Rescue and fire crews, and soldiers, carry heavy packs over ground that no vehicle can cross, and arrive tired or injured. They need a load-carrying leg exoskeleton: a powered machine, worn on legs and back, that takes a pack's weight past the wearer to the ground. The wearer steers it by walking, with both hands free, and keeps the balance. It works outdoors, a day's walk from mains power. One blow by the wearer or a helper must stop it, and the legs must then neither lock nor drop the load suddenly.

The maker is a university machine shop with two machinists. It can pay for no tooling beyond simple moulds that it cuts itself.

| Target or limit | Value |
|---|---|
| Payload | 34 kg |
| Own mass | 45 kg at most |
| Walking speed on the level | 1.0 m/s |
| Hip movement | 5° back to 105° forward |
| Knee movement | straight to 105° |
| Ankle movement | 40° each way |
| Knee torque in loaded walking | 80 N·m, from 15° to 80° of bend |
| Ankle torque at push-off | 100 N·m, to 20° toe down |
| Knee speed in the swing | 350°/s |
| Wearer's thigh length | 410 to 460 mm |
| Wearer's shank length | 390 to 440 mm |
| Size when worn, standing | 2.05 m high, 750 mm wide |
| Boots, as issued | welt 14 mm thick, 96 mm across the instep; heel cleat 30 by 34 mm |
| Air temperature | up to 25 °C |
| Volume | 2 a year |
| Materials and bought parts | 60,000 US dollars a machine |

# The design

## What the pack asks of each joint

I allow 28 kg for power unit, frame and bags, 3.3 kg for the pelvis and 10.3 kg a leg. Payload and power unit both sit about 390 mm behind the hip axis.

- **Standing:** (34 + 28) × 9.81 × 0.39 = 237 N·m, or 119 N·m a hip.
- **Walking, leaning 12° forward on one leg:** about 175 N·m on that hip, because the lean brings the load forward.
- **Sideways, on one leg:** the leg's plane is 235 mm from the middle. 65.3 × 9.81 × 0.235 + 10.3 × 9.81 × 0.47 = 198 N·m at the hip. The ankle tilts almost freely, so this fades to about half at the knee.
- **About the hip's abduction axis,** 90 mm from the middle: 91 N·m.

Hip flexion, abduction, knee and ankle therefore need power. Hip rotation and the foot's tilt get leaf springs. The foot's turning stays free.

## Choices that set the layout

| Choice | Taken | Set aside, and why |
|---|---|---|
| Energy | petrol engine and oil pump | Batteries: 1.66 kW of oil power takes about 11 kg of lithium cells for every hour |
| Joint drive | cylinder on a lever, 0.56 kg at the knee with its valves | Motor and reducer: an estimated 2 kg at each of eight joints, much of it on the swinging leg |
| Payload | on a deck over the power unit | Behind it, the load's centre moves to about 720 mm: 240 N·m instead of 130 |
| Hip cylinder | 28.6 bore | The knee's 19.05 bore pulls 1.62 kN; on 55 mm that is 89 N·m, against 175 |

## Four cylinders a leg

Supply is 6.9 MPa on average; the pressure switch lets it fall to 6.6, which takes 4% off the torques below. Knee, ankle and abduction use 19.05 bore and push 1.97 kN. The hip holds the pack by pulling, with 3.94 kN.

| Joint | Needs, N·m | Gives, N·m |
|---|---|---|
| Hip | 119 upright, 175 at 12° | 183 upright, 218 at 12° |
| Abduction | 91, by pushing | 120 upright, 100 with the leg 16° outward; there 96 at 6.6 MPa, a margin still to be tested |
| Knee | 80, from 15° to 80° | 90 or more |
| Ankle | 100, to 20° toe down | 122 or more |

Knee and ankle share one cylinder of 108 stroke, which saves money and spares.

Each cylinder has its own 7 L/min servo valve. The knee at 350°/s takes 6.1 rad/s × 58 mm × 285 mm² = 101 cm³/s, or 6.1 L/min. The larger hip cylinder, 642 mm² on an arm of up to 70 mm, is held to about 150°/s at that arm.

## Joints that stay stiff sideways

Each powered joint is an eye between two 8.5 mm plates, on two thin airframe bearings 25.4 mm apart. At the hip, 198 N·m over 25.4 mm loads each bearing with 7.8 kN. The cylinder's pull and the weight, 3.9 + 0.7 kN, are shared by both, so the worse one gets 10.1 kN, to be checked against its static rating. There the journals are one piece with the eye, and three 10 mm hardened pins tie plates to thigh. Knee and ankle carry less, so they have axles shrunk into their eyes. One bearing size serves all 22 places.

The axle is hollow and holds the encoder. The outer cap turns its shaft through a bellows coupling.

## Legs that fit the wearer

A bar slides in a sleeve and locks in scallops every 12 mm. Each cylinder has both pins on one side of the sliding joint, so no setting shifts its stroke.

The thigh bar is 19 by 22 mm, without a lightening window. A window with two webs 5 by 19 would save 48 g, but at the longest setting the sleeve would leave it about 127 N·m of the sideways moment: 127,000 / 602 mm³ = 211 MPa. The hip cylinder's pull would add 3,940 / 190 mm² = 21 MPa. The yield is near 500, but that would repeat at every step, which is too much for fatigue. The upper lock screw's hole, 196 mm below the hip, is the weakest place. The whole sideways moment there is 198 − 99 × 196 / 464 = 156 N·m. If the sleeve takes none of it, the bar sees 156,000 / 1,023 mm³ + 3,940 / 323 mm² = 165 MPa, before the thread's notch. That about doubles it, to 330 MPa at every step, more than I refused the window for. So the bar's life isn't shown: the sleeve's share must be worked out and, if it is too small, the bar widened at that hole.

## Pelvis and feet

Both legs turn about one upright shaft behind the wearer. Seven 1.5 mm leaves a side centre it, by estimate with 32 N·m at the stop, where lean and roll pull with 25.

The leg meets the ground beside the boot, on an outrigger 84 mm from the boot's middle, so the load passes the wearer's foot. The boot stands on an oil-filled tube that weighs the wearer. Two sprung jaws hold its welt: the boot cams them open going in, and a finger frees it.

## Oil, heat and stopping

The engine gives 3 kW at 7000 rpm. Pulleys of 40 and 56 mm turn the pump at 5000 rpm, for 14.4 L/min. Walking at 0.9 m/s takes an estimated 9.1 L/min, so 1.0 m/s takes 10.1, and pilots and leaks take 3 more.

A 50 W/K cooler outside the warm pack sheds 2 kW at 40 K: oil at 65 °C in 25 °C air. Hotter oil must unload the pump, which weakens the legs, so the wearer is warned first. At 70 °C a double switch sounds a buzzer behind the wearer's neck, and only at 80 °C does it unload the pump; unloading at 70 °C would be too close above 65 °C for a warning. Whether the buzzer is heard over the engine is to be tested.

A computer reads joint angles, cylinder forces, accelerations and foot contact, and amplifies the wearer's small pushes. The stop button earths the ignition, centres the valves and spills the supply. A valve under each servo valve then opens 0.3 mm bypasses, so the legs yield slowly. It also relieves each side of the cylinder at 8.3 MPa.

## Two machines a year, without tooling

| Pieces | Material | Process, and what it asks |
|---|---|---|
| Links, joint plates, pelvis, heels, leg manifolds | 7075-T6 | milled from plate; pockets open to a cutter |
| Axles, caps, hip shaft | 7075-T6 | turned; journals ground |
| Clevis and shear pins | 420 stainless | turned, hardened, ground |
| Supply manifold, reservoir | 6061-T6 | milled; straight drilled galleries |
| Engine frame, panel, deck, shelf | 5052-H32 | laser cut; few bends |
| Leaf springs | 301 spring steel | laser cut; the hip's also rolled |
| Oil tubes | 304 stainless | sawn or bent |
| Module cases, belt guards | PA12 | printed; hood split in two for the printer |
| Toe plates | PP | cut, warmed and bent; the sheet is the toe's hinge |
| Soles | rubber | pressed in a two-part mould |

Cylinders, valves, bearings, engine, pump, sensors, pack, vest and boots are bought. The cost aim decides this: developing any of them for two machines would swallow the budget.

## Hoses past moving joints

Two 8 mm hoses and a ring cable run down each leg. They bow out beside the knee, which leaves slack over its whole range. A bight of 28 mm radius under the pack's shelf feeds the hip.

## Assembly and service

The pelvis comes first, then each leg from the hip down. At every powered joint bearings, plates, encoder and caps close round the eye in that order. Cylinders drop sideways into their clevises and are pinned. The power unit is built on its frame and lifted on as a pack. The pack's back unzips for fuelling and service.

## Check against the brief

| Target | Verdict |
|---|---|
| Payload 34 kg | met on two legs, and at the walking lean while that hip is flexed; missed upright on one leg: 183 of 237 N·m, and the wearer takes the rest. A bore big enough would want more oil than the pump can spare, so wearers are trained, before their first walk with a pack, to lean 12° before they lift a foot: 218 N·m against 175 |
| Own mass 45 kg | missed: 28 + 3.3 + 2 × 10.3 = about 52 kg; I see no cheap cure: will the buyer accept it? |
| 1.0 m/s | not shown: by estimate 13.1 of 14.4 L/min, a thin margin for a guess; flow and walking to be tested, and a larger pump fitted if they fall short |
| Hip movement | met: 10° back to 121° |
| Knee movement | met: 0° to 105° |
| Ankle movement | met: 45° each way |
| Knee torque | not shown: 90 N·m, but 87 at 6.6 MPa, before valve losses and seal friction; to be measured, and the pressure switch set higher if need be; only 73 when straight and 65 at 105°, where the stop ends the bend: at 121° about 30 would remain, and a deep squat would risk a fall; rising from 105° with the pack is to be tested |
| Ankle torque | met: 122 N·m at 20° toe down |
| Knee speed | flow met; to be tested under load |
| Thigh and shank lengths | met: 404 to 464 and 386 to 446 mm, in steps |
| Size | met: at the longest setting 1.86 m upright and about 1.94 m at the 12° lean; about 680 mm over the hoses |
| Boots | welt and width met: 15 mm under the jaws, 96 mm plate; cleat missed: its pocket is 30 by 34 mm too, and must be milled 0.2 mm larger all round; release to be tested |
| 25 °C air | 65 °C oil by calculation; to be tested |
| Outdoors, a day from mains | missed on one tank: at most 0.8 L, and a two-stroke burns about 1.4 L an hour at 2.4 kW; a larger tank or carried fuel is needed. The module lids are pierced, so against rain they need covers or coated boards |
| Stop without lock or drop | provided for, by one blow on the button at the pack's left side; its reach and the sinking speed to be tested |
| 2 a year | no tooling beyond simple moulds; the two machinists' hours must still be added up |
| Cost | not costed: quotes must be summed against the 60,000 dollars before release; shared cylinders, one bearing size and bought units serve it |

One more trade-off: no joint has a brake. A hazard stays open: a lifted foot droops by an estimated 3.5° on its soft springs, which can still trip the wearer. It has 16 ankle leaves a side, as 8 would let it droop by 7°; if it still trips in trials, they must be stiffer. A burst hip hose would drop the pack, so that cylinder's rod port has a hose-burst valve. It shuts at 9 L/min, above the servo valve's 7, and its 0.3 mm bleed then lets the hip yield at an estimated 11° a second. Hip bearing life, and fatigue of the thigh bar and ankle leaves, are to be tested.

For the buyer: thigh bar, knee stop, heat warning, hose-burst valve, ankle leaves and the wearers' training each guard against a fall, so the machine can't be released until all have been tried. Release also waits for your answer on the mass, on the hours between fuellings, and on the load that the wearer must take upright on one leg.

design.py (build123d, millimetres) builds the pieces and their assembly, and ends with product, the parts list, where each made piece names the folder of its shop programs. Its other words: bodies: what moves as one, the first standing still; joins: how the copies of a body hold; joints: a tree, each at 0 in the pose drawn; stops: copies that meet at the end of a range; loops: pins that close a linkage; couples: gears, screws, belts and cables; springs: their two ends; cables: drawn only; order: each copy with the way it comes from, and how far; show: about six seconds of the product at work; yearly: how many are made in a year; spec: the ratings, loads, sizes and flows of such a product; drives: what moves each axis; tools: tool points with their payload; balances: it walks, flies, swims or balances. Part 1 of 5:

FILE: design.py
"""Every link is drawn about its upper joint: x forward, y to the wearer's left, z up."""

import math
from bisect import bisect
from collections import defaultdict, namedtuple
from functools import cache
from itertools import accumulate

from build123d import *


RIGHT, LEFT = -1, 1
SIDES = {RIGHT: "right", LEFT: "left"}
UP, DOWN, FORE, AFT, PORT, STARBOARD = (0, 0, 1), (0, 0, -1), (1, 0, 0), (-1, 0, 0), (0, 1, 0), (0, -1, 0)
CUT = Mode.SUBTRACT

# Skeleton
PELVIS_BACK = 150  # hip rotation axis behind the hip flexion axis
ABDUCTION_Y = 90
HIP_REACH = 145  # abduction axis to the leg's plane
KNEE = (-22, -440)  # on the thigh
SHANK = 410
ANKLE_DROP = 72  # flexion axis to abduction axis
ANKLE_HEIGHT = 130
FOOT_IN = 84  # leg's plane to the middle of the boot

RANGE = {"hip rotation": (-35, 35), "hip abduction": (-16, 16), "hip": (-10, 121), "knee": (0, 105), "ankle": (-45, 45), "ankle abduction": (-20, 20), "ankle rotation": (-15, 15)}
TORSO_ROLL, TORSO_LEAN, FOOT_RAISED = -4.5, 12, 50
STRIDE = {
    RIGHT: {"hip abduction": 4, "hip": 6.5, "knee": 24, "ankle": 14.5, "ankle abduction": 0, "ankle rotation": 0},
    LEFT: {"hip abduction": -7, "hip": 39, "knee": 45, "ankle": 18.2, "ankle abduction": 11.3, "ankle rotation": -6},
}

# Powered joint: two plates round an eye, on two B543 airframe bearings
BEARING_BORE, BEARING_OD, BEARING_WIDTH, BEARING_RACE, BEARING_SPLIT = 25.4 * 25 / 16, 50.8, 7.1, 6.3, 44
BEARING_SPAN, BEARING_SEAT, JOURNAL = 25.4, BEARING_OD - 0.01, round(BEARING_BORE + 0.007, 3)  # the middles of K7 and k5, which leave the thin rings their play
GAP, PLATE, DISC_R, LOBE_R = 19, 8.5, 32, 10
CHEEK = GAP / 2 + PLATE
EYE_W, EYE_R = 18, 26.5
AXLE_D, AXLE_FLANGE_D, AXLE_FLANGE = 43, 46, 1.5
AXLE_SHOULDER = (BEARING_SPAN - BEARING_WIDTH) / 2
AXLE_END = (BEARING_SPAN + BEARING_WIDTH) / 2
PRESS, PLAY = 0.09, 0.05
CAP_FLANGE, CAP_BOSS_D, CAP_BOSS, CAP_PCD, CAP_SCREWS = 2, 46, 4, 57.5, 8
CAP_HOLE = 16  # passes the encoder's plug
CAP_SPIGOT = CHEEK - (BEARING_SPAN + BEARING_RACE) / 2
ENCODER_D, ENCODER_BACK, ENCODER_FACE, ENCODER_SCREWS, WAVE_ROOM = 30, -13, 5, 9.5, 1
ENCODER_PIN, ENCODER_GLAND, AXLE_HOLE, RING_GROOVE, RING_T, RING_PLAY = 11.3, 2, 18, 31.4, 1.2, 0.1
ENCODER_SHAFT, ENCODER_FLAT, COUPLING_D, COUPLING_HUB, COUPLING_FLANGE = 6, 2.5, 16, (6, 9.6), 5
COUPLING_SCREW = sum(COUPLING_HUB) / 2
PLATE_SCREWS, PLATE_DOWELS = [(-18, -36), (0, -54), (18, -36)], {(0, -40): 4}  # a dowel's place and diameter
HIP_PLATE_TURN = -22.5
SHEAR_PIN_D, SHEAR_PIN_OUT, SHEAR_PIN_FIT = 10, 5, 0.02  # round the hip plates' screws: how far each enters a plate, and its press in the bar and play in the plate
KNEE_STOP = 25  # the thigh's end, below the knee
HIP_HEEL = 203  # angle of the thigh bar's face that meets the hip eye's horn in extension

# Cylinders, worked at 6.9 MPa. The hip holds the pack by pulling, and so has a larger bore and barrel than the rest
Ram = namedtuple("Ram", "bore barrel head rod flat neck")  # four diameters, the ports' flat, and the neck from the base's pin
RAM, HIP_RAM = Ram(19.05, 22, 28, 8, 12.5, 12), Ram(28.6, 31.8, 37, 9.5, 17, 14)
BASE_PORT, BASE_FLOOR, SOCKET = 20, 28, 13
PISTON, GLAND, GLAND_PORT = 12, 28, 9
ROD_END, LOAD_CELL, ROD_STUD, ROD_SPARE = 20, 26, 10, 2
ROD_END_W, PIN_D, PIN_PLAY, BUSH_D = 9, 6, 0.03, 8
STROKE = {"Hip": 128, "Leg": 108, "Abduction": 40}  # knee and ankle share one cylinder
SHUT = BASE_FLOOR + PISTON + GLAND + ROD_SPARE + LOAD_CELL + ROD_END  # pin to pin, less the stroke
HIP_LEVER, HIP_BASE, HIP_CLEVIS_FLOOR = (45, 54), (55, -309), 33.5
KNEE_LEVER, KNEE_BASE = (-39, -43), (-45, -152)
ANKLE_LEVER, ANKLE_BASE = (74, -24), (66, -150)
ABDUCTION_LEVER, ABDUCTION_BASE = (70, -25), (16, -128)
CLEVIS_W, ANKLE_CLEVIS_FLOOR = 29, 48
PIN_GRIP = {"Short": EYE_W, "Middle": CLEVIS_W, "Long": 2 * CHEEK}

# Oil fittings (M8x1) and manifolds; the valve face is ISO 10372 size 01
STUD, ELBOW_RISE, ELBOW_SEAT, UNION_SEAT, NIPPLE, HOSE_END, HOSE_ELBOW, TUBE_D, TUBE_WALL, TUBE_BEND = 7, 15.5, 8, 5, 8, 30, 36, 6, 1, 15
BURST_VALVE = 18  # how far it lifts the elbow off the hip cylinder's rod port
VALVE_PORTS, VALVE_SCREWS, VALVE_PIN, VALVE_BODY, SANDWICH = 6.1, (13.1, 11.9), 4.8, 20, 10  # the screws along P-T and along A-B; the pin lies beside P, toward A
KNEE_TUBE_LEAD, KNEE_TUBE_SLANT, MANIFOLD_BEVEL = 28, 40, 4
MANIFOLD_DEPTH, MANIFOLD_END, MANIFOLD_OUTLET = 34, 35, ELBOW_RISE - NIPPLE
GALLERY_X, GALLERY_Y, VALVE_AT, HIP_VALVE_AT = 21, 9, 9, -56
SINGLE_TOP, SINGLE_W, TWIN_TOP, TWIN_W = -21, 34, -98, 44
MANIFOLD_OFF = RAM.flat + NIPPLE
SHANK_MANIFOLD_OFF, SHANK_MANIFOLD_OUT = 45.5, RAM.flat + ELBOW_RISE  # behind and outside the ankle cylinder
SADDLE_AT, SADDLE_W, SADDLE_SCREWS, SADDLE_GAP, SADDLE_EAR, SADDLE_FOOT = 28.5, 11, 14, 1, 30, 7

# Telescopic links, set in steps of 12: thigh 404 to 464, shank 386 to 446. Each cylinder has both its pins on one half, so no setting shifts its stroke
BAR_HALF, SCALLOP_D, SCALLOP_PITCH, SLOT_WALL, PLUG_D, PLUG_FLANGE = 11, 14, 12, 4.5, 18, 2.5
THIGH_HALF, THIGH_W, THIGH_TOP, THIGH_BAR_END = 19, 42, -140, -356
THIGH_SLOTS, THIGH_LOCKS = [(-172, 7), (-325, 6)], (-196, -349)  # first scallop and count
BAR_SHOULDER, BAR_TAPER = -54, (-64, -96)
BAR_RECESS, BAR_GROOVE, BAR_GROOVE_W = (4, -78, 12), (9.5, -124, -200), 8  # in the bar's front: floor, place and diameter; floor and ends
LUG_TOP, LUG_UNDER, LUG_FLOOR, LUG_SCREWS, TONGUE_W, KEYWAY = -296, -335, 29, (-308, -326), 12, 2
GLAND_NOTCH, GLAND_NOTCH_W, FRONT_SLOT = -174, 22, (-204, -249)  # in the sleeve's front, behind the hip cylinder
LUG_SCALLOPS = -274, 10, 17.5  # in the sleeve's front: first, count and diameter
SHANK_BACK, SHANK_FRONT, SHANK_W, SHANK_TOP, SHANK_BAR_END = -14, 20, 32, -232, -327
SHANK_SLOT, SHANK_LOCKS = (-247, 9), (-283, -319)
BAND_AT, BAND_D, BAND_H, BAND_T, STRAP_H, STRAP_T, BAND_MOUNT, BAND_SCREWS = -112, 152, 80, 3, 50, 1.5, 15, (-96, -128)
BAND_GAP, BAND_PAD_T, BAND_PAD_H, BAND_PAD_ANGLE = 0.5, 5, 70, 50

# The bundle down each leg: two hoses side by side and the ring cable behind them
HOSE_D, TRUNK_D, BUNDLE_Y, BUNDLE_X, TIE_W = 8, 5, 4.1, -5.2, 4.8
BIGHT_AT, BIGHT_R = (-336, 110, 11), 28  # middle and radius of the bundle's slack in the pack, for hip flexion and rotation together
TIES = [("thigh", (-4, 92, -380), (0, -4)), ("shank", (4, 49, -46), (8, -22))]  # link, place, and lean back and out: it bows out beside the knee, and so has slack and a radius of 30 at every angle

# I/O modules
CASE_L, CASE_W, CASE_BUMP, CASE_WALL, CASE_H, LID_H, CASE_FEET = 124, 64, 11, 2, 10, 14, 2
CASE_MOUNT, CASE_SCREWS = (20, 30), (-12, 12)
BOARD_L, BOARD_W, BOARD_T, BOARD_AT, PLUG_PITCH = 118, 58, 1.6, 8, 18.5
SHANK_CASE, THIGH_CASE = (15.5, -312), (9, -34)  # middle of the two screws, on the shank and on the thigh manifold

# Hips and pelvis, about the rotation axis
ARM_UNDER, ARM_TOP, ARM_W, ARM_SCREWS, ARM_END_SCREWS = 50, 76, 26, (-17, 8), (49, 67)
ARM_POCKET, ARM_WINDOW = 1, 6  # depths in each flank
ARM_SLOT = EYE_W + 0.15  # for the hip eye, whose faces are milled in two set-ups
ARM_HEEL, ARM_BOSS, ARM_SEAT, FITTED_D, FITTED_L = 40, (-4, 0, 24), 66, 10, 25  # the last two: shoulder of the fitted bolts
PELVIS_SCREWS, PELVIS_DOWELS = [(-32, 16), (32, 16), (-32, -16), (32, -16), (0, -46)], {(-32, 0): 8, (32, 0): 8}
DOWEL_SLIP = 0.03  # those two dowels are pressed into the block, and slip into the plates
HEAD_UNDER, HEAD_TOP, HEAD_FRONT, TAIL = 33, 44, 26, 64
HOUSING, HOUSING_UNDER, HOUSING_LIP = 33, 46.5, 2
SHAFT_SHOULDER = HOUSING_UNDER + HOUSING_LIP - (BEARING_WIDTH - BEARING_RACE) / 2
SHAFT_TOP, WASHER_PLUG = SHAFT_SHOULDER + 2 * AXLE_END, 7
SHAFT_BORE, FLANGE_CLEAR = SHAFT_TOP - WASHER_PLUG, 0.3  # the last between the washer's flange and the upper bearing
HOUSING_TOP = SHAFT_SHOULDER + AXLE_END + CHEEK
ROTATION_STOP = (HOUSING + 3) / math.cos(math.radians(RANGE["hip rotation"][1]))
HIP_LEAF_W, HIP_LEAF_TIP, HIP_LEAF_T, HIP_LEAF_L, HIP_LEAVES, HIP_LEAF_PRESET = 30, 16, 1.5, 132, 7, 12  # length from the clamp's edge; the last in degrees
HIP_LEAF_AT, HIP_CLAMP_H, HIP_CLAMP_T, HIP_CLAMP_SCREWS = (-50, 162), 28, 6, (8, 10)  # the clamp's lower edge, and its screws from there
ANKLE_LEAF_TIP, ANKLE_LEAF_T, ANKLE_LEAF_L, ANKLE_LEAF_AT, ANKLE_LEAVES = 8, 0.5, 66, (-46, -13.5), 16
LEAF_W, LEAF_SCREWS, LEAF_R, CLAMP_H, CLAMP_T = 20, 5.5, 30, 12, 4

# Back frame and power unit, about the rotation axis
SPINE_W, SPINE_BACK, SPINE_FRONT, SPINE_UNDER, SPINE_TOP = 28, -35, 5, 92, 560
SPINE_SCREWS, LOAD_SCREWS, VEST_SCREWS, CROSSBARS = (104, 160), (470, 508), (210, 310, 410), (230, 440, 540)
BEAM_SCREWS, SHELF_AT, SHELF_T, SHELF_SCREWS = (-58, -86), 120, 4, (-118, -230, -335)
LOAD_BEAM_W, LOAD_BEAM_UNDER, PAYLOAD_AT = 16, 458, (-240, 0, 610)
DECK_AT, DECK_T, DECK_FRONT, DECK_BACK, DECK_HALF, DECK_LIP, DECK_SCREWS = 520, 2, -66, -390, 135, 20, (-85, -215, -345)
RUBBER_MOUNTS, MOUNT_H = [(x, y) for x in (-215, -345) for y in (-105, 105)], 15
FRAME_T, FRAME_R, FRAME_FACE, FRAME_HALF, FRAME_TOP, FRAME_BACK = 4, 6, -185, 160, 490, -385
FRAME_UNDER = SHELF_AT + SHELF_T + MOUNT_H
FLOOR_HALF, WINDOW_R = 122, 12
FRAME_WINDOWS = [(96, 148, 162, 258), (-42, -8, 335, 478), (20, 70, 300, 405), (-134, -76, 342, 426), (112, 148, 372, 422), (-110, -80, 436, 478)]  # in the upright: from and to in y, then in z
HOOP_D, HOOP_WALL, HOOP_Y, HOOP_TOP, HOOP_R, CROSSBAR_T, CROSSBAR_HALF = 10, 2, 84, 615, 50, 5, 15
BUTTON_Y, BUTTON_BACK, BUTTON_LEG, BUTTON_R = 185, 27, 45, 7  # the bent end of the lowest crossbar
MAIN_SWITCH_Y, MAIN_SWITCH_D, MAIN_SWITCH_BODY = 122, 12, (18, 30, 22)
BUZZER_Y, BUZZER_D, BUZZER_H = -34, 22, 12  # on the top crossbar, behind the wearer's neck
ENGINE_AT, PUMP_AT, ALTERNATOR_AT = (45, 245), (-114, 192), (45, 446)
ENGINE_BOLTS, PUMP_BOLTS, ALTERNATOR_BOLTS = 29, 30, 17  # half the side of each square, whose screws lie outside the pulley
ENGINE_PULLEY, PUMP_PULLEY, ALTERNATOR_PULLEY, PULLEY_W, BELT_W, BELT_T = 40, 56, 32, 19, 15, 2
BELT_SLACK, BELT_TAKE_UP = 5, 5  # travel of pump and alternator in their slots
GUARD_FRONT, GUARD_LOW, GUARD_WALL, GUARD_SPLIT, GUARD_LUG = -128, -145, 1.6, 292, 4
GUARD_SCREWS = {"Pump": ((-30, 158), (-42, 273)), "Alternator": ((-2, 312), (92, 420))}
SUPPLY_AT, SUPPLY_DEPTH, SUPPLY_W, SUPPLY_UNDER, SUPPLY_TOP = (-108, 272), 44, 104, -28, 52
GALLERY_DEPTH, PUMP_ROW, LEG_ROW, RETURN_ROW, RETURN_OUTLET = 13, 14, -14, 38, -12
SUPPLY_VALVES = {"Check valve": (-24, PUMP_ROW), "Relief valve": (4, PUMP_ROW), "Unloading valve": (36, PUMP_ROW), "Dump valve": (20, LEG_ROW)}
ACCUMULATOR_AT, ACCUMULATOR_L, BOTTLE_AT, BOTTLE_L = (-24, LEG_ROW), 126, (120, 440), 190
CAVITY_STUD, CAVITY_SIDE, CAVITY_SEAT, CAVITY_NOSE, NOSE_D = 11, 16, 20, 26, 9  # M12x1.5; depths of thread, side port and the nose's seat
SUCTION_D, SUCTION_STUD, SUCTION_END, PUMP_L, PUMP_PORTS, FILTER_L = 16, 12, 30, 88, 15, 62
DELIVERY_D, DELIVERY_STUD, DELIVERY_RISE, DELIVERY_ELBOW = 12, 10, 18, 36  # the pump's line, M12x1.5
TANK_AT, TANK_SIZE, TANK_WALL, TANK_FLOOR, TANK_BACK, LID_T = (-105, 372), (120, 110, 76), 4, 4, 11, 4
SUCTION_AT, RETURN_AT, BLADDER_AT, BLADDER_SIZE, FILLER_AT = (-22, -22), (18, 4), (-54, -4), (84, 72, 64), (-92, 36)
PANEL_T, PANEL_R, PANEL_FACE, PANEL_FOOT, PANEL_EDGES, PANEL_SHELF = 2, 3, -393, -364, (-86, 116), -420
PANEL_SCREWS, DUCT_SCREWS = [(-375, y) for y in (-72, 8, 88)], [(-409, y) for y in (5, 55)]
COOLER_AT, COOLER_HALF, COOLER_SCREWS, COOLER_CORE, COOLER_HEADER, COOLER_IN, COOLER_OUT = (15, 207), (95, 60), (87.5, 52.5), 50, 26, -82, -72
STAND_OFF, FAN, FAN_T, FAN_LEAD, PANEL_GROMMETS = 60, 92, 38, (-70, -54), {"Hose": (16, 20), "Lead": (3, 7)}  # each grommet's bore and hole
DUCT_AT, DUCT_W, DUCT_H, DUCT_WALL, DUCT_R, DUCT_FRONT, DUCT_END = (21, 338), 120, 80, 1.5, 3, -336, -490
DUCT_UNDER = DUCT_AT[1] - DUCT_H / 2
EXHAUST_AT, EXHAUST_SOCKET, PIPE_D, PIPE_BEND = (-66, 68), -130, 14, 56  # on the engine
PIPE_CLIP, PIPE_CORNER, PIPE_TURN, PIPE_DIP, PIPE_TAIL = -452, -500, 55, 20, 70
POWER_OUTLETS, BLOCK_SCREWS = (-30, -10, 10, 30), 43
PELVIS_CASES = [(-95, 458), (122, 330)]
BOX_SCREWS = [(x, y) for x in (-200, -330) for y in (40, 80)]
INCLINOMETER_AT, INCLINOMETER_SCREWS, VEST_PLATE_T, VEST_SEAT = (-150, 0), 25, 4, 4

# Feet, about the floor under the ankle
SOLE_T, HEEL_TOP, TOE_T, BOSS_UNDER, BOSS_TOP, BOSS_HALF, BOSS_COVE = 15, 28, 3, 10, 36.5, (32, 31), 4
HEEL_BACK, INSTEP, HEEL_FRONT, HEEL_HALF, FOOT_HALF = -66, 100, 130, 48, 57
BALL, ROCKER_R, TOE_RISE, TOE_L = 135, 160, 15, 74
TOE_LAP, TOE_SCREW_X = 44, 102
TOE_SCREWS = [(TOE_SCREW_X, y) for y in (-27, -9, 9, 27)]
TOE_STUD_D, TOE_STUDS = 6, [(x, s * y) for x, y in ((10, 38), (38, 28)) for s in (-1, 1)]  # along the toe
SENSE_H, SENSE_W, SENSE_Y, CLEAT = 3, 7, 39, (-44, -14, -17, 17)  # the boot rides on the flat pressure tube
CLEAT_FLOOR = SOLE_T + 3
BINDING_AT, BINDING_T, WELT, LIP_W, LIP_PLAY, LIP_LEAD_IN, BINDING_OPEN = 62, 5, 14, 5, 1, 30, 15
LIP = HEEL_TOP + SENSE_H + WELT + LIP_PLAY
BINDING_TOP = LIP + 10
JAW_PIN_D, JAW_PIN_L, JAW_LUGS, JAW_LUG_R, JAW_TAIL, JAW_SCREWS = 3, 40, (6, 12), 3.5, 8.5, (18, -10.1)
JAW_PIVOT = (-5.5, SOLE_T + JAW_PIN_D / 2)  # inside the lip, so that a pull on the boot shuts the jaw
JAW_CEILING = JAW_PIVOT[1] + JAW_TAIL * math.sin(math.radians(BINDING_OPEN)) + JAW_LUG_R * math.cos(math.radians(BINDING_OPEN))
JAW_WIRE, JAW_COIL_R, JAW_TURNS, JAW_LEG = 1, 2.3, 9, 8.5
SWITCHES = {"heel": -35, "middle": 72, "ball": 117, "toe": 14, "tip": 46}  # the last two along the toe
LADDER_AT = -55
YOKE_HALF, YOKE_UNDER, YOKE_FLOOR, YOKE_CHEEK, BLOCK_HALF, TILT_PIN_D = 12, -20, -11, 8, 20, 8
SWIVEL_BEARINGS = (BOSS_UNDER + BEARING_WIDTH / 2, BOSS_TOP - BEARING_WIDTH / 2)
SWIVEL_STOP_X = 23
SWIVEL_STOP_Y = (YOKE_HALF + 2.5 + SWIVEL_STOP_X * math.sin(math.radians(RANGE["ankle rotation"][1]))) / math.cos(math.radians(RANGE["ankle rotation"][1]))

# Pack and vest. Pack rows: height, half width, back, front, fullness of front and back
PACK_SEAM, PACK_CLOTH, BAG_CLOTH = -235, 3, 2
PACK_ROWS = [(-30, 172, -405, -70, (1.5, 3)), (35, 180, -420, -62, (1.5, 3.2)), (95, 186, -432, -60, (1.5, 3.5)), (240, 190, -440, -54, (3.2, 3.6)), (450, 190, -436, -54, (3.8, 3.6)), (560, 182, -424, -54, (3.6, 3.2)), (645, 172, -410, -56, (3.2, 3))]
VEST_DEPTH, VEST_HALF, VEST_R, VEST_T, VEST_UNDER, VEST_TOP, WEBBING, WEBBING_PITCH = 296, 176, 118, 10, 165, 470, 25, 46

COARSE = {2.5: 0.45, 3: 0.5, 4: 0.7, 5: 0.8, 6: 1, 8: 1.25, 10: 1.5, 12: 1.75}


# ---------------------------------------------------------------- sketches and features

Boss = namedtuple("Boss", "x y r")  # a round that an outline wraps; r < 0 for a hollow
Drilling = namedtuple("Drilling", "kind at way d depth through mouth pitch core core_depth")


def turn2(point, angle):
    c, s = math.cos(math.radians(angle)), math.sin(math.radians(angle))
    return point[0] * c - point[1] * s, point[0] * s + point[1] * c


def outline(*stops):
    """A face inside stops, taken anticlockwise: a corner (x, y), a rounded corner (x, y, r) or a Boss."""

    def headings(rounds):
        return [math.atan2(b.y - a.y, b.x - a.x) - math.asin((b.r - a.r) / math.dist(a[:2], b[:2])) for a, b in zip(rounds, rounds[1:] + rounds[:1])]

    def rim(boss, heading):
        return boss.x + boss.r * math.sin(heading), boss.y - boss.r * math.cos(heading)

    rounds = [s if isinstance(s, Boss) else Boss(s[0], s[1], 0) for s in stops]
    ways = headings(rounds)
    for k, stop in enumerate(stops):
        if len(stop) == 3 and not isinstance(stop, Boss):
            bend = math.remainder(ways[k] - ways[k - 1], math.tau)
            r, middle = math.copysign(stop[2], bend), ways[k - 1] + bend / 2
            rounds[k] = Boss(stop[0] - r * math.sin(middle) / math.cos(bend / 2), stop[1] + r * math.cos(middle) / math.cos(bend / 2), r)
    edges = []
    for k, boss in enumerate(rounds):
        if boss.r:
            bend = math.copysign((math.copysign(1, boss.r) * (ways[k] - ways[k - 1])) % math.tau, boss.r)
            edges.append(Edge.make_three_point_arc(*(rim(boss, ways[k - 1] + bend * f) for f in (0, 0.5, 1))))
        a, b = rim(boss, ways[k]), rim(rounds[(k + 1) % len(rounds)], ways[k])
        if math.dist(a, b) > 1e-6:
            edges.append(Edge.make_line(a, b))
    return Face(Wire(edges))


def stop_face(a, b, angle, *shares):
    """Points along the straight edge from Boss a to Boss b, as seen by a link that has turned through angle."""
    way = math.atan2(b.y - a.y, b.x - a.x) - math.asin((b.r - a.r) / math.dist(a[:2], b[:2]))
    (x0, y0), (x1, y1) = ((c.x + c.r * math.sin(way), c.y - c.r * math.cos(way)) for c in (a, b))
    return [turn2((x0 + f * (x1 - x0), y0 + f * (y1 - y0)), -angle) for f in shares]


def rect(x0, x1, y0, y1, r=0):
    (x0, x1), (y0, y1) = sorted((x0, x1)), sorted((y0, y1))
    return outline(*((x, y, r) if r else (x, y) for x, y in ((x0, y0), (x1, y0), (x1, y1), (x0, y1))))


def disc(x, y, r):
    return Pos(x, y) * Face(Wire.make_circle(r))


def slot(a, b, width):
    return outline(Boss(*a, width / 2), Boss(*b, width / 2))


def hexagon(across):
    return outline(*(turn2((across / math.sqrt(3), 0), 60 * k) for k in range(6)))


def both_halves(half):
    """Stops of an outline that is symmetric about its second axis, from those of its right half."""
    return [*half, *((Boss(-s.x, s.y, s.r) if isinstance(s, Boss) else (-s[0], *s[1:])) for s in reversed(half))]


def pull(sketch, plane, a, b, mode):
    faces = [plane.offset(min(a, b)) * face for face in (sketch if isinstance(sketch, list) else [sketch])]
    return extrude(faces, amount=abs(b - a), dir=plane.z_dir, mode=mode)


def side(sketch, y0, y1, mode=Mode.ADD):
    """Extrudes a sketch in x and z from y0 to y1."""
    return pull(sketch, Plane.XZ, -y0, -y1, mode)


def plan(sketch, z0, z1, mode=Mode.ADD):
    """Extrudes a sketch in x and y from z0 to z1."""
    return pull(sketch, Plane.XY, z0, z1, mode)


def front(sketch, x0, x1, mode=Mode.ADD):
    """Extrudes a sketch in y and z from x0 to x1."""
    return pull(sketch, Plane.YZ, x0, x1, mode)


def thin_to(sketch, half):
    """Pockets both sides of a link down to y = +-half."""
    for s in (-1, 1):
        side(sketch, s * half, s * 60, CUT)


def spin(*profile, mode=Mode.ADD):
    """Revolves (diameter, z) corners about z, and hands them back for the lathe."""
    revolve(Plane.XZ * outline(*((d / 2, z) for d, z in profile)), Axis.Z, mode=mode)
    return profile


def clear(at, way, d, depth, mouth=0):
    return Drilling("drill", at, way, d, depth, True, mouth, 0, d, depth)


def blind(at, way, d, depth):
    return Drilling("drill", at, way, d, depth, False, 0, 0, d, depth)


def tapped(at, way, d, depth, through=False, pitch=0, core_depth=0):
    pitch = pitch or COARSE[d]
    return Drilling("tap", at, way, d, depth, through, d + 0.6, pitch, round(d - pitch, 2), core_depth or depth + 3 * pitch * (not through))


def reamed(at, way, d, depth, through=True):
    return Drilling("ream", at, way, d, depth, through, d + 0.6, 0, round(round(d, 1) - (0.15 if d <= 13 else 0.25), 2), depth + 1.5 * (not through))


def bored(at, way, d, depth, through=True):
    return Drilling("bore", at, way, d, depth, through, d + 1, 0, d, depth)


def sunk(at, way, d, mouth):
    """A countersink or lead-in at the far end of a hole."""
    return Drilling("sink", at, way, d, (mouth - d) / 2, True, mouth, 0, d, (mouth - d) / 2)


def oil_port(at, way, core_depth=11):
    return tapped(at, way, 8, STUD + 1.5, pitch=1, core_depth=core_depth)


def across(maker, point, half, *sizes, **more):
    """A hole right through a link, from its face at y = half."""
    return maker((point[0], half, point[1]), STARBOARD if half > 0 else PORT, sizes[0], 2 * abs(half), *sizes[1:], **more)


@cache
def hole_shape(kind, d, depth, through, mouth, core, core_depth):
    corners = [(0, 0), (max(mouth, d) / 2, 0)] + [(d / 2, (mouth - d) / 2)] * (mouth > d) + [(d / 2, depth)]
    corners += [(core / 2, depth), (core / 2, core_depth)] * (core_depth > depth)
    corners += [(0, core_depth + (0 if through or kind == "bore" else core / 2 * math.tan(math.radians(20))))]
    return Solid.revolve(Plane.XZ * outline(*dict.fromkeys(corners)), 360, Axis.Z)


def finished(builder, holes=(), profile=None):
    """Drills the holes. The piece keeps them, its undrilled blank and its turned profile for the machines."""
    blank = builder.part
    if holes:
        add([Plane(h.at, z_dir=h.way) * hole_shape(h.kind, h.d, h.depth, h.through, h.mouth, h.core, h.core_depth) for h in holes], mode=CUT)
    piece = builder.part
    piece.blank, piece.holes, piece.profile = blank, list(holes), profile
    return piece


def cap_circle(x=0, y=0):
    return [(x + u, y + v) for u, v in (turn2((CAP_PCD / 2, 0), (k + 0.5) * 360 / CAP_SCREWS) for k in range(CAP_SCREWS))]


def square(centre, half):
    return [(centre[0] + i * half, centre[1] + j * half) for i in (-1, 1) for j in (-1, 1)]


def section(x, y0, y1, z0, z1, n, mid, half):
    """A soft outline across X: y0 to y1 wide at height mid, z0 to z1 high; n is its fullness above and below."""
    y, width, edges = (y0 + y1) / 2, (y1 - y0) / 2, []
    for high, power in zip((z1 - mid, z0 - mid), n):
        if abs(high) < 1e-6:
            edges.append(Edge.make_line((x, y1, mid), (x, y0, mid)))
            continue
        turns = [k * math.pi / 400 for k in range(401)]
        rise = [abs(math.sin(t)) ** (2 / power) if 0 < k < 400 else 0 for k, t in enumerate(turns)]
        fine = [Vector(x, y + width * math.copysign(abs(math.cos(t)) ** (2 / power), math.cos(t)), mid + high * r) for t, r in zip(turns, rise)]
        run = [0, *accumulate((b - a).length for a, b in zip(fine, fine[1:]))]
        spots = [(bisect(run, s := run[-1] * k / 12) - 1, s) for k in range(1, 12)]
        points = [fine[0], *(fine[i] + (fine[i + 1] - fine[i]) * ((s - run[i]) / (run[i + 1] - run[i])) for i, s in spots), fine[-1]]
        ways = [Vector(0, 0, way * high).normalized() * (run[-1] / 12) for way in (1, -1)]
        edges.append(Edge.make_spline(points, ways, parameters=list(range(13)), scale=False))
    return Wire([edges[half < 0], Edge.make_line((x, y0, mid), (x, y1, mid))] if half else edges)


def closed_end(row, depth):
    """Rows that close an end with an edge of that radius."""
    x, y0, y1, z0, z1, n, mid = row
    edges = [(depth * (1 - math.sqrt(1 - f * f)), abs(depth) * (1 - f)) for f in (0.12, 0.2, 0.3, 0.4, 0.5, 0.6, 0.7, 0.8, 0.87, 0.93, 0.97, 0.99, 1)]
    return [(x + along, y0 + edge, y1 - edge, z0 + edge * (z0 < mid), z1 - edge, n, mid) for along, edge in edges]


def even(rows, count=26):
    """Rows at even steps, on curves that pass through the given ones and never overshoot them."""
    flat = [(*r[:5], *r[5], r[6]) for r in rows]
    steps = [math.hypot(b[0] - a[0], max(abs(v - u) for u, v in zip(a[1:5], b[1:5]))) for a, b in zip(flat, flat[1:])]
    rates = [[(v - u) / h for u, v in zip(a, b)] for a, b, h in zip(flat, flat[1:], steps)]
    slopes = [rates[0], *([2 * p * q / (p + q) if p * q > 0 else 0 for p, q in zip(a, b)] for a, b in zip(rates, rates[1:])), rates[-1]]
    out = []
    for i in range(count):
        s, k = i * sum(steps) / (count - 1), 0
        while k < len(steps) - 1 and s > steps[k]:
            s, k = s - steps[k], k + 1
        t, h = s / steps[k], steps[k]
        r = [(1 + 2 * t) * (1 - t) ** 2 * a + t * (1 - t) ** 2 * h * p + t * t * (3 - 2 * t) * b + t * t * (t - 1) * h * q for a, b, p, q in zip(flat[k], flat[k + 1], slopes[k], slopes[k + 1])]
        out.append((*r[:5], (r[5], r[6]), r[7]))
    return out


def soft_body(rows, ends, wall=0, half=0, at=Plane.XY):
    """A stuffed shape along X through rows (x, y0, y1, z0, z1, n, mid), its ends rounded. With wall: the room inside; half: only above (1) or below (-1) mid."""
    rows = [(x, y0 + wall, y1 - wall, z0 + wall * (z0 < mid), z1 - wall, n, mid - half * bool(wall)) for x, y0, y1, z0, z1, n, mid in rows]
    first, last = (rows[0][0] + wall, *rows[0][1:]), (rows[-1][0] - wall, *rows[-1][1:])
    rows = closed_end(first, ends[0] - wall) + rows[1:-1] + closed_end(last, wall - ends[1])[::-1]
    return Solid.make_loft([at * section(*row, half) for row in even(rows)])


def cushion(x0, x1, y0, y1, z0, z1, r, wall=0):
    """A box with all edges rounded. With wall: the room inside."""
    box = Solid.make_box(abs(x1 - x0) - 2 * wall, abs(y1 - y0) - 2 * wall, z1 - z0 - 2 * wall, Plane((min(x0, x1) + wall, min(y0, y1) + wall, z0 + wall)))
    return box.fillet(r - wall, box.edges())


# ---------------------------------------------------------------- powered joints


def seat_holes(centres):
    """A bearing's seat, and the threads for its cap."""
    top = PLATE / 2
    holes = [across(bored, c, top, BEARING_SEAT) for c in centres] + [sunk((x, -top, z), PORT, BEARING_SEAT, BEARING_SEAT + 1) for x, z in centres]
    return holes + [across(tapped, p, top, 2.5, through=True) for c in centres for p in cap_circle(*c)]


def plate_holes(centres, screws, dowels, pins=()):
    """Countersunk from both faces, so that one plate serves either side of either leg."""
    top = PLATE / 2
    holes = seat_holes(centres) + [across(clear, p, top, 5.5, mouth=11.2) for p in screws] + [sunk((x, -top, z), PORT, 5.5, 11.2) for x, z in screws]
    return holes + [across(reamed, p, top, d) for p, d in dowels.items()] + [across(reamed, p, top, PIN_D) for p in pins]


def block_holes(screws, dowels, face=GAP / 2):
    """Where a link lies between two plates."""
    return [across(tapped, p, face, 5, through=True) for p in screws] + [across(reamed, p, face, d) for p, d in dowels.items()]


def axle_seat(x, z):
    """The eye's bore, with room for the axle's flange on either face."""
    floor = AXLE_SHOULDER - AXLE_FLANGE
    thin_to(disc(x, z, AXLE_FLANGE_D / 2 + 0.2), floor)
    return [across(bored, (x, z), floor, AXLE_D), sunk((x, -floor, z), PORT, AXLE_D, AXLE_D + 1)]


HIP_SCREWS = [turn2(p, HIP_PLATE_TURN) for p in PLATE_SCREWS]
HIP_NECK = Boss(20, 25.5, -5.5), Boss(*HIP_LEVER, 9)  # the edge of each lever that is the stop of flexion
KNEE_NECK = Boss(-36, -19, -8), Boss(*KNEE_LEVER, LOBE_R)


def hip_plate_plan(grow=0):
    return outline(Boss(0, 0, DISC_R + grow), *(Boss(*p, LOBE_R + grow) for p in HIP_SCREWS))


def make_hip_plate():
    """Its inner face, at -y, takes the ends of three shear pins; the screws only clamp it. Turned over, it serves the other side."""
    top = PLATE / 2
    with BuildPart() as plate:
        side(hip_plate_plan(), -top, top)
        sockets = [bored((x, -top, z), PORT, SHEAR_PIN_D + SHEAR_PIN_FIT, SHEAR_PIN_OUT + 0.3, through=False) for x, z in HIP_SCREWS]
        return finished(plate, seat_holes([(0, 0)]) + sockets + [across(clear, p, top, 5.5, mouth=11.2) for p in HIP_SCREWS])


def make_shear_pin():
    """Pressed through the thigh bar, and threaded for a screw from each end."""
    d, end = SHEAR_PIN_D, GAP / 2 + SHEAR_PIN_OUT
    with BuildPart() as pin:
        profile = spin((0, -end), (d - 0.8, -end), (d, 0.4 - end), (d, end - 0.4), (d - 0.8, end), (0, end))
        return finished(pin, [tapped((0, 0, k * end), (0, 0, -k), 5, end, through=True) for k in (1, -1)], profile)


def make_knee_plate():
    with BuildPart() as plate:
        # the lever behind, and in front the face that the thigh's end meets
        side(outline(Boss(0, 0, DISC_R), *KNEE_NECK, Boss(*PLATE_SCREWS[1], LOBE_R), (33, -43, 8), (33, -KNEE_STOP - 0.2), Boss(26.5, 2 - KNEE_STOP, -2.2)), -PLATE / 2, PLATE / 2)
        return finished(plate, plate_holes([(0, 0)], PLATE_SCREWS, PLATE_DOWELS, [KNEE_LEVER]))


def make_ankle_plate():
    with BuildPart() as plate:
        side(outline(Boss(0, 0, DISC_R), Boss(*PLATE_SCREWS[0], 9), Boss(*PLATE_SCREWS[1], 8), (30, -42, 10), (52, -31, 20), Boss(*ANKLE_LEVER, 9), (56, -14, 20)), -PLATE / 2, PLATE / 2)
        side(outline((29, -32, 2.5), (52, -22, 2.5), (37, -5, 2.5)), -PLATE, PLATE, CUT)
        return finished(plate, plate_holes([(0, 0)], PLATE_SCREWS, PLATE_DOWELS, [ANKLE_LEVER]))


def pelvis_window():
    return outline(*both_halves([(8, -36, 6), (21, -22, 6), (21, 10, 6)]))


def make_pelvis_plate():
    base_y, base_z = ABDUCTION_BASE
    with BuildPart() as plate:
        side(outline(*both_halves([Boss(base_y, base_z, LOBE_R), (14, base_z + 11, 4), (14, -70, 20), (48, -DISC_R, 20), Boss(ABDUCTION_Y, 0, DISC_R)])), -PLATE / 2, PLATE / 2)
        side([slot((0, -66), (0, -108), 12), pelvis_window()], -PLATE, PLATE, CUT)
        dowels = {p: d + DOWEL_SLIP for p, d in PELVIS_DOWELS.items()}
        return finished(plate, plate_holes([(-ABDUCTION_Y, 0), (ABDUCTION_Y, 0)], PELVIS_SCREWS, dowels, [(-base_y, base_z), (base_y, base_z)]))


def encoder_room():
    """Corners from the mouth in. The encoder's pin enters the floor, and a wave washer presses its body on a ring, which bears on the outer wall of a DIN 472 groove."""
    room, outer, floor = ENCODER_D + PLAY, ENCODER_FACE + RING_T, ENCODER_BACK - WAVE_ROOM
    inner = ENCODER_FACE - RING_PLAY
    return (room + 1, AXLE_END), (room, AXLE_END - 0.5), (room, outer), (RING_GROOVE, outer), (RING_GROOVE, inner), (room, inner), (room, floor), (AXLE_HOLE, floor)


def make_joint_axle():
    """Of knee and ankle, shrunk into the eye. Hollow for the encoder, which goes in from +z."""
    seat, end, shoulder = AXLE_D + PRESS, AXLE_END, AXLE_SHOULDER
    with BuildPart() as axle:
        profile = spin(
            (AXLE_HOLE, -end), (JOURNAL - 1, -end), (JOURNAL, 0.5 - end), (JOURNAL, -shoulder), (seat - 1, -shoulder), (seat, 0.5 - shoulder), (seat, shoulder - AXLE_FLANGE),
            (AXLE_FLANGE_D, shoulder - AXLE_FLANGE), (AXLE_FLANGE_D, shoulder), (JOURNAL, shoulder), (JOURNAL, end - 0.5), (JOURNAL - 1, end), *encoder_room())
        return finished(axle, [clear((ENCODER_PIN, 0, -end), UP, 2, end + ENCODER_BACK - WAVE_ROOM)], profile)


def bearing_cap(hole, more_holes):
    """Its spigot bears on the outer ring only."""
    spigot, inside = BEARING_SEAT - PLAY, BEARING_SPLIT + 3
    with BuildPart() as cap:
        profile = spin(
            (hole, 0), (inside, 0), (inside, -CAP_SPIGOT), (spigot - 0.6, -CAP_SPIGOT), (spigot, 0.3 - CAP_SPIGOT), (spigot, 0), (2 * DISC_R, 0), (2 * DISC_R, CAP_FLANGE - 0.4),
            (2 * DISC_R - 0.8, CAP_FLANGE), (CAP_BOSS_D, CAP_FLANGE), (CAP_BOSS_D, CAP_BOSS - 0.6), (CAP_BOSS_D - 1.2, CAP_BOSS), (hole, CAP_BOSS))
        return finished(cap, [clear((*p, CAP_FLANGE), DOWN, 2.9, CAP_FLANGE) for p in cap_circle()] + more_holes, profile)


def make_outer_cap():
    return bearing_cap(0, [clear((x, 0, CAP_BOSS), DOWN, 2.9, CAP_BOSS) for x in (-ENCODER_SCREWS, ENCODER_SCREWS)])


def make_inner_cap():
    return bearing_cap(CAP_HOLE, [])


# ---------------------------------------------------------------- thigh and shank


def scallops(first, count, d=SCALLOP_D):
    return [disc(0, first - k * SCALLOP_PITCH, d / 2) for k in range(count)]


def adjusting_slot(first, count, width):
    """A row of seats for the lock plugs, in a pocket on either side."""
    thin_to(slot((0, first), (0, first - (count - 1) * SCALLOP_PITCH), width), GAP / 2 + SLOT_WALL)
    side(scallops(first, count), -30, 30, CUT)


def channel(top, bottom):
    """Open at the back, so that a mill reaches in"""
    front(slot((0, top + 20), (0, bottom), GAP + PLAY), -60, BAR_HALF, CUT)


def tongue(play=0):
    return slot((0, LUG_TOP - TONGUE_W / 2), (0, LUG_UNDER + TONGUE_W / 2), TONGUE_W - play)


def make_thigh_bar():
    """Its heel meets the hip eye's horn in extension, and the pad on its front the eye's lever in flexion. Under the plates it is as wide as both, for the leg's sideways moment."""
    pad, (wide, narrow) = [(*p, 2) for p in stop_face(*HIP_NECK, RANGE["hip"][1], 0.8, 0.2)], BAR_TAPER
    (floor, height, d), (depth, first, last) = BAR_RECESS, BAR_GROOVE
    with BuildPart() as bar:
        side(outline(
            (7, -20), turn2((20, 0), HIP_HEEL), (*turn2((48, 0), HIP_HEEL), 6), (-32, -58, 12), (-17, -84, 30), (-BAR_HALF, -125, 60), (-BAR_HALF, THIGH_BAR_END, 4), (BAR_HALF, THIGH_BAR_END, 4),
            (BAR_HALF, -135, 60), (6, -80, 20), *pad), -CHEEK, CHEEK)
        front(outline(*both_halves([(GAP / 2, THIGH_BAR_END), (GAP / 2, narrow, 60), (CHEEK, wide, 20), (CHEEK, 0)])), -60, 30, Mode.INTERSECT)
        thin_to([hip_plate_plan(0.5), rect(-60, 30, BAR_SHOULDER, 0)], GAP / 2)
        side([disc(0, 0, EYE_R + 1.2), disc(*turn2((EYE_R + 1.2, 0), HIP_HEEL), 3.5)], -GAP, GAP, CUT)
        front(disc(0, height, d / 2), floor, BAR_HALF, CUT)
        front(slot((0, first), (0, last), BAR_GROOVE_W), depth, BAR_HALF, CUT)
        front(tongue(), BAR_HALF - KEYWAY, BAR_HALF, CUT)
        holes = [across(tapped, (0, z), GAP / 2, 5, through=True) for z in THIGH_LOCKS] + [tapped((BAR_HALF - KEYWAY, 0, z), AFT, 6, 12) for z in LUG_SCREWS]
        return finished(bar, [across(reamed, p, GAP / 2, SHEAR_PIN_D - SHEAR_PIN_FIT) for p in HIP_SCREWS] + holes)


def make_hip_lug():
    """The hip cylinder's clevis. Its tongue passes through the sleeve and is keyed into the bar."""
    back = THIGH_HALF + 0.3
    with BuildPart() as lug:
        side(outline((back, LUG_UNDER), (LUG_FLOOR, LUG_UNDER, 8), Boss(*HIP_BASE, LOBE_R), (back, LUG_TOP)), -CLEVIS_W / 2, CLEVIS_W / 2)
        front(rect(-(GAP + PLAY) / 2, (GAP + PLAY) / 2, LUG_UNDER, LUG_TOP), LUG_FLOOR, HIP_BASE[0] + LOBE_R, CUT)
        front(tongue(PLAY), BAR_HALF - KEYWAY, back)
        return finished(lug, [across(reamed, HIP_BASE, CLEVIS_W / 2, PIN_D)] + [clear((LUG_FLOOR, 0, z), AFT, 6.6, LUG_FLOOR - BAR_HALF + KEYWAY) for z in LUG_SCREWS])

def make_thigh_sleeve():
    """The knee plates meet its end when the leg is straight, and their levers the pad on its back at full flexion."""
    end, half = KNEE[1] - KNEE_STOP, THIGH_W / 2
    pad = [(KNEE[0] + x, KNEE[1] + z, 1.5) for x, z in stop_face(*KNEE_NECK, RANGE["knee"][1], 0.9, 0.1)]
    with BuildPart() as sleeve:
        # the front is set back above the hip cylinder's lug, where the cylinder lies in at full flexion
        side(outline(
            (14, THIGH_TOP, 3), (-THIGH_HALF, THIGH_TOP), Boss(*KNEE_BASE, LOBE_R), (-32, -162, 8), (-THIGH_HALF, -200, 20), (-THIGH_HALF, -362, 12), *pad,
            Boss(-THIGH_HALF - 7.5, KNEE[1] + 32, -5.5), Boss(*KNEE, EYE_R), (-8, end + 2.4, 5.5), (-2, end), (THIGH_HALF, end, 1), (THIGH_HALF, -298, 40), (14, -270, 40)), -half, half)
        channel(THIGH_TOP, -392)
        front(slot((0, -392), (0, -403), GAP + PLAY), -60, -22, CUT)  # parts the pad into two cheeks, with the rod end between them
        thin_to([disc(*KNEE, DISC_R + 1.5), rect(KNEE[0], KNEE[0] + 27, end - 5, KNEE[1])], EYE_W / 2)
        thin_to(rect(-70, -THIGH_HALF - 3, -195, -130), CHEEK)
        for first, count in THIGH_SLOTS:
            adjusting_slot(first, count, 22)
        side(slot((0, -273), (0, -297), 18), -half, half, CUT)
        front(slot((0, THIGH_TOP), (0, GLAND_NOTCH), GLAND_NOTCH_W), BAR_HALF, 30, CUT)  # takes the hip cylinder's gland at full flexion when the thigh is set short
        front([slot(*((0, z) for z in FRONT_SLOT), 14), *scallops(*LUG_SCALLOPS)], 0, 30, CUT)  # the lug's tongue slides in the scallops
        front(rect(-15, 15, end - 10, -403, 5.5), THIGH_HALF - 4, 30, CUT)  # seat of the accelerometers
        return finished(sleeve, axle_seat(*KNEE) + [across(reamed, KNEE_BASE, CHEEK, PIN_D)])


def make_shank_bar():
    with BuildPart() as bar:
        side(outline(
            (27, -26, 2), (0, -26), (-18, -17), (-26, -32, 6), (-26, -43, 8), (-14, -68, 25), (-14, -200, 30), (-BAR_HALF, -218, 30), (-BAR_HALF, SHANK_BAR_END, 4), (BAR_HALF, SHANK_BAR_END, 4),
            (BAR_HALF, -72, 25), (27, -45, 8)), -GAP / 2, GAP / 2)
        side(disc(0, 0, EYE_R + 1.2), -GAP, GAP, CUT)
        thin_to([slot((-1, -72), (-1, -82), 14), slot((-1, -146), (-1, -205), 14), slot((0, -228), (0, -266), 12)], 4)
        holes = [across(tapped, (0, z), GAP / 2, 5, through=True) for z in SHANK_LOCKS] + [across(tapped, (0, z), GAP / 2, 4, through=True) for z in BAND_SCREWS]
        return finished(bar, block_holes(PLATE_SCREWS, PLATE_DOWELS) + holes)


def make_shank_sleeve():
    """Its arm lies along the front of the bar and carries the ankle cylinder."""
    half, gap = SHANK_W / 2, (GAP + PLAY) / 2
    with BuildPart() as sleeve:
        side(outline(
            (SHANK_FRONT, -268, 40), (30, -212, 60), (47, -158, 10), Boss(*ANKLE_BASE, LOBE_R), (BAR_HALF, -136, 3), (BAR_HALF, SHANK_TOP), (SHANK_BACK, SHANK_TOP, 3),
            (SHANK_BACK, 29 - SHANK, 10), Boss(0, -SHANK, EYE_R), (SHANK_FRONT, 25 - SHANK, 10)), -half, half)
        channel(SHANK_TOP, -352)
        thin_to(rect(-40, 90, SHANK_TOP, -120), CLEVIS_W / 2)
        thin_to(rect(-40, 41, SHANK_TOP, -120), gap)
        front(rect(-gap, gap, -180, -120), ANKLE_CLEVIS_FLOOR, 90, CUT)
        side(outline((17, -188, 4), (39, -147, 4), (17, -145, 4)), -half, half, CUT)
        thin_to(rect(-40, 40, -SHANK - 40, 42 - SHANK), EYE_W / 2)
        adjusting_slot(*SHANK_SLOT, 20)
        case = [tapped((SHANK_CASE[0], s * half, SHANK_CASE[1] + k * CASE_MOUNT[1]), (0, -s, 0), 3, 6) for s in (-1, 1) for k in (-1, 1)]
        return finished(sleeve, axle_seat(0, -SHANK) + case + [across(reamed, ANKLE_BASE, CLEVIS_W / 2, PIN_D)])


def make_lock_plug():
    """Sits in one scallop, and its flange clamps the sleeve's wall to the bar."""
    d, length = SCALLOP_D - 0.08, SLOT_WALL - 0.3
    with BuildPart() as plug:
        profile = spin((5.5, -length), (d - 0.8, -length), (d, 0.4 - length), (d, 0), (PLUG_D, 0), (PLUG_D, PLUG_FLANGE - 0.4), (PLUG_D - 0.8, PLUG_FLANGE), (11.2, PLUG_FLANGE), (5.5, PLUG_FLANGE - 2.85))
        return finished(plug, profile=profile)


def make_band_mount():
    """Hollowed to the band's strap."""
    radius = BAND_D / 2 + STRAP_T
    with BuildPart() as mount:
        plan(rect(-12, 12, 0, BAND_MOUNT + 3), -24, 24)
        plan(disc(0, BAND_MOUNT + radius, radius), -24, 24, CUT)
        return finished(mount, [clear((0, 0, z - BAND_AT), PORT, 4.5, BAND_MOUNT + 0.5) for z in BAND_SCREWS])


def rolled_band(inside, thickness, height):
    """Closes at +y, opposite the leg."""
    with BuildPart() as band:
        Cylinder(inside + thickness, height)
        Cylinder(inside, height, mode=CUT)
        plan(rect(-BAND_GAP / 2, BAND_GAP / 2, 0, BAND_D), -height, height, CUT)
        return finished(band, [clear((0, -inside - thickness - 1, z - BAND_AT), PORT, 4.5, thickness + 2) for z in BAND_SCREWS])


def make_shank_band():
    return rolled_band(BAND_D / 2 - BAND_T, BAND_T, BAND_H)


def make_band_strap():
    return rolled_band(BAND_D / 2, STRAP_T, STRAP_H)


def make_band_pad():
    """Foam round the heads of the band's screws, which lie sunk in it."""
    outside = BAND_D / 2 - BAND_T
    with BuildPart() as pad:
        revolve(Plane.XZ.rotated((0, 0, -90 - BAND_PAD_ANGLE / 2)) * rect(outside - BAND_PAD_T, outside, -BAND_PAD_H / 2, BAND_PAD_H / 2), Axis.Z, BAND_PAD_ANGLE)
        return finished(pad, [clear((0, -outside - 1, z - BAND_AT), PORT, 14, BAND_PAD_T + 2) for z in BAND_SCREWS])


# ---------------------------------------------------------------- hips and pelvis


def journals(s):
    """An axle of one piece with its eye, for the joints that the load tilts hardest; the encoder goes in from side s. Gives its holes."""
    end, shoulder, floor = AXLE_END, AXLE_SHOULDER, ENCODER_BACK - WAVE_ROOM
    half = [(0, end), (JOURNAL / 2 - 0.5, end), (JOURNAL / 2, end - 0.5), (JOURNAL / 2, shoulder), (AXLE_FLANGE_D / 2, shoulder)]
    revolve(outline(*half, *((r, -y) for r, y in reversed(half))), Axis.Y)
    side(disc(0, 0, RING_GROOVE / 2), s * (ENCODER_FACE - RING_PLAY), s * (ENCODER_FACE + RING_T), CUT)
    return [bored((0, s * end, 0), (0, -s, 0), ENCODER_D + PLAY, end - floor, through=False), *(clear((x, -s * end, 0), (0, s, 0), d, end + floor) for x, d in ((0, AXLE_HOLE), (ENCODER_PIN, 2)))]


def hip_eye(s):
    """Its top sits in the side arm's slot, and the horn behind is the stop of extension. The leg's whole sideways moment comes in by its journals."""
    horn = HIP_HEEL + RANGE["hip"][0]
    with BuildPart() as eye:
        side(outline(
            Boss(0, 0, EYE_R), *HIP_NECK, (27, ARM_UNDER, 18), (-EYE_R, ARM_UNDER, 1), (-EYE_R, 20, 20),
            (*turn2((42, 0), horn), 2), Boss(*turn2((EYE_R + 3, 3), horn), -3)), -EYE_W / 2, EYE_W / 2)
        plan(slot((HIP_CLEVIS_FLOOR + ROD_END_W / 2, 0), (70, 0), ROD_END_W + 0.2), 30, 70, CUT)  # the rod's clevis
        holes = journals(s) + [tapped((x, 0, ARM_UNDER), DOWN, 8, 16) for x in ARM_SCREWS] + [reamed((sum(ARM_SCREWS) / 2, 0, ARM_UNDER), DOWN, 4, 9, through=False)]
        return finished(eye, holes + [across(reamed, HIP_LEVER, EYE_W / 2, PIN_D)])


def make_right_hip_eye():
    return hip_eye(RIGHT)


def make_left_hip_eye():
    return hip_eye(LEFT)


def make_side_arm():
    """The whole leg's sideways moment twists it: two fitted bolts take that at its heel, and at its boss two screws, which clamp the hip eye on the floor of a slot."""
    back, half, socket = EYE_W / 2 - PELVIS_BACK, ARM_W / 2, FITTED_L - EYE_W + 1
    with BuildPart() as arm:
        plan(outline(Boss(*ARM_BOSS), (-36, half, 20), (back, half), (back, -half), (-36, -half, 20)), ARM_HEEL, ARM_TOP)
        side(outline((back + 24, ARM_HEEL - 1), (30, ARM_HEEL - 1), (30, ARM_UNDER), (back + 44, ARM_UNDER, 12)), -30, 30, CUT)
        plan(list((disc(*ARM_BOSS) - rect(-40, 40, -ARM_SLOT / 2, ARM_SLOT / 2)).faces()), ARM_HEEL, ARM_UNDER)
        thin_to(rect(-116, -42, ARM_UNDER + 4, ARM_TOP - 4, 4), half - ARM_POCKET)
        thin_to(slot((-26, ARM_SEAT - 4), (6, ARM_SEAT - 4), 11), ARM_BOSS[2] - 5)
        thin_to(rect(-76, -50, ARM_UNDER + 7, ARM_TOP - 7, 5), half - ARM_WINDOW)  # a web stays, for the twist
        plan([disc(x, 0, 7) for x in ARM_SCREWS], ARM_SEAT, ARM_TOP, CUT)
        holes = [clear((x, 0, ARM_SEAT), DOWN, 9, ARM_SEAT - ARM_UNDER) for x in ARM_SCREWS] + [reamed((sum(ARM_SCREWS) / 2, 0, ARM_UNDER), UP, 4, 9, through=False)]
        for z in ARM_END_SCREWS:
            holes += [reamed((back, 0, z), FORE, FITTED_D, socket, through=False), tapped((back, 0, z), FORE, 8, socket + 14)._replace(mouth=0)]
        return finished(arm, holes)


def sizing_bracket(s):
    """From the abduction axis out to the side arm; x points outward. The pack's whole backward moment comes in by its journals."""
    half = EYE_W / 2
    with BuildPart() as bracket:
        side(outline(Boss(0, 0, EYE_R), (44, -14, 12), Boss(*ABDUCTION_LEVER, 9), (96, 14, 40), (HIP_REACH + 14, 38, 8), (HIP_REACH + 14, ARM_TOP + 2, 8), (HIP_REACH - 20, ARM_TOP + 2, 20), (50, 34, 60)), -half, half)
        plan(slot((35, 0), (100, 0), ROD_END_W + 0.2), -40, -12, CUT)  # the rod's clevis
        thin_to(outline((34, -2, 5), (76, -2, 5), (92, 22, 10), (126, 36, 5), (126, 69, 5), (52, 26, 10), (34, 22, 5)), half - 2)  # shallow: the side arm twists it
        holes = [across(reamed, (HIP_REACH, z), half, FITTED_D) for z in ARM_END_SCREWS]
        return finished(bracket, journals(-s) + holes + [across(reamed, ABDUCTION_LEVER, half, PIN_D)])


def make_right_sizing_bracket():
    return sizing_bracket(RIGHT)


def make_left_sizing_bracket():
    return sizing_bracket(LEFT)


def make_pelvis_block():
    """Lies between the pelvis plates; x runs across the hips and y aft. Its tail bends the leaf springs, and is forked for the key of the pack beam's screw."""
    half = round(SPINE_W / 2 - (HOUSING_UNDER - HEAD_UNDER) * math.tan(math.radians(HIP_LEAF_BEND)), 1)  # just meets both stacks
    with BuildPart() as block:
        side(outline(*both_halves([(10, -56, 6), (42, -24, 8), (42, HEAD_UNDER, 5.5), (48, HEAD_UNDER), (48, HEAD_UNDER + 1)])), -GAP / 2, GAP / 2)
        side(pelvis_window(), -GAP, GAP, CUT)
        plan(outline(*both_halves([(52, -HEAD_FRONT, 8), (52, 14, 8), (half, 28, 8), (half, TAIL, 2)])) - slot((0, -BEAM_SCREWS[0]), (0, TAIL + 5), 15), HEAD_UNDER, HEAD_TOP)
        holes = [tapped((0, 0, HEAD_TOP), DOWN, 10, 22), reamed((0, -15, HEAD_TOP), DOWN, 4, 6, through=False)]
        holes += [reamed((s * ROTATION_STOP, 0, HEAD_TOP), DOWN, 6, HEAD_TOP - HEAD_UNDER - 3.5, through=False) for s in (-1, 1)]
        holes += [tapped((s * 30, -HEAD_FRONT, (HEAD_UNDER + HEAD_TOP) / 2), PORT, 4, 9) for s in (-1, 1)]
        return finished(block, block_holes(PELVIS_SCREWS, PELVIS_DOWELS, -GAP / 2) + holes)


def make_hip_shaft():
    with BuildPart() as shaft:
        profile = spin((10.5, HEAD_TOP), (AXLE_D, HEAD_TOP), (AXLE_D, SHAFT_SHOULDER), (JOURNAL, SHAFT_SHOULDER), (JOURNAL, SHAFT_TOP - 0.5), (JOURNAL - 1, SHAFT_TOP), (29, SHAFT_TOP), (28, SHAFT_TOP - 0.5), (28, SHAFT_BORE), (10.5, SHAFT_BORE))
        return finished(shaft, [reamed((15, 0, HEAD_TOP), UP, 4, 7, through=False)], profile)


def make_shaft_washer():
    """Its plug stands on the floor of the shaft's bore and takes the screw's whole pull; its flange only keeps the bearings on."""
    with BuildPart() as washer:
        profile = spin((10.5, -WASHER_PLUG), (27, -WASHER_PLUG), (28 - PLAY, 0.5 - WASHER_PLUG), (28 - PLAY, FLANGE_CLEAR), (AXLE_D, FLANGE_CLEAR), (AXLE_D, 1.2), (22.4, 1.2), (10.5, 1.2 - 5.95))
        return finished(washer, profile=profile)


def ring(inside, outside, length):
    with BuildPart() as tube:
        return finished(tube, profile=spin((inside, 0), (outside, 0), (outside, length), (inside, length)))


def make_inner_spacer():
    return ring(BEARING_BORE + 0.3, AXLE_D, BEARING_SPAN - BEARING_WIDTH)


def make_outer_spacer():
    return ring(BEARING_SPLIT + 3, BEARING_OD - 0.2, BEARING_SPAN - BEARING_RACE)
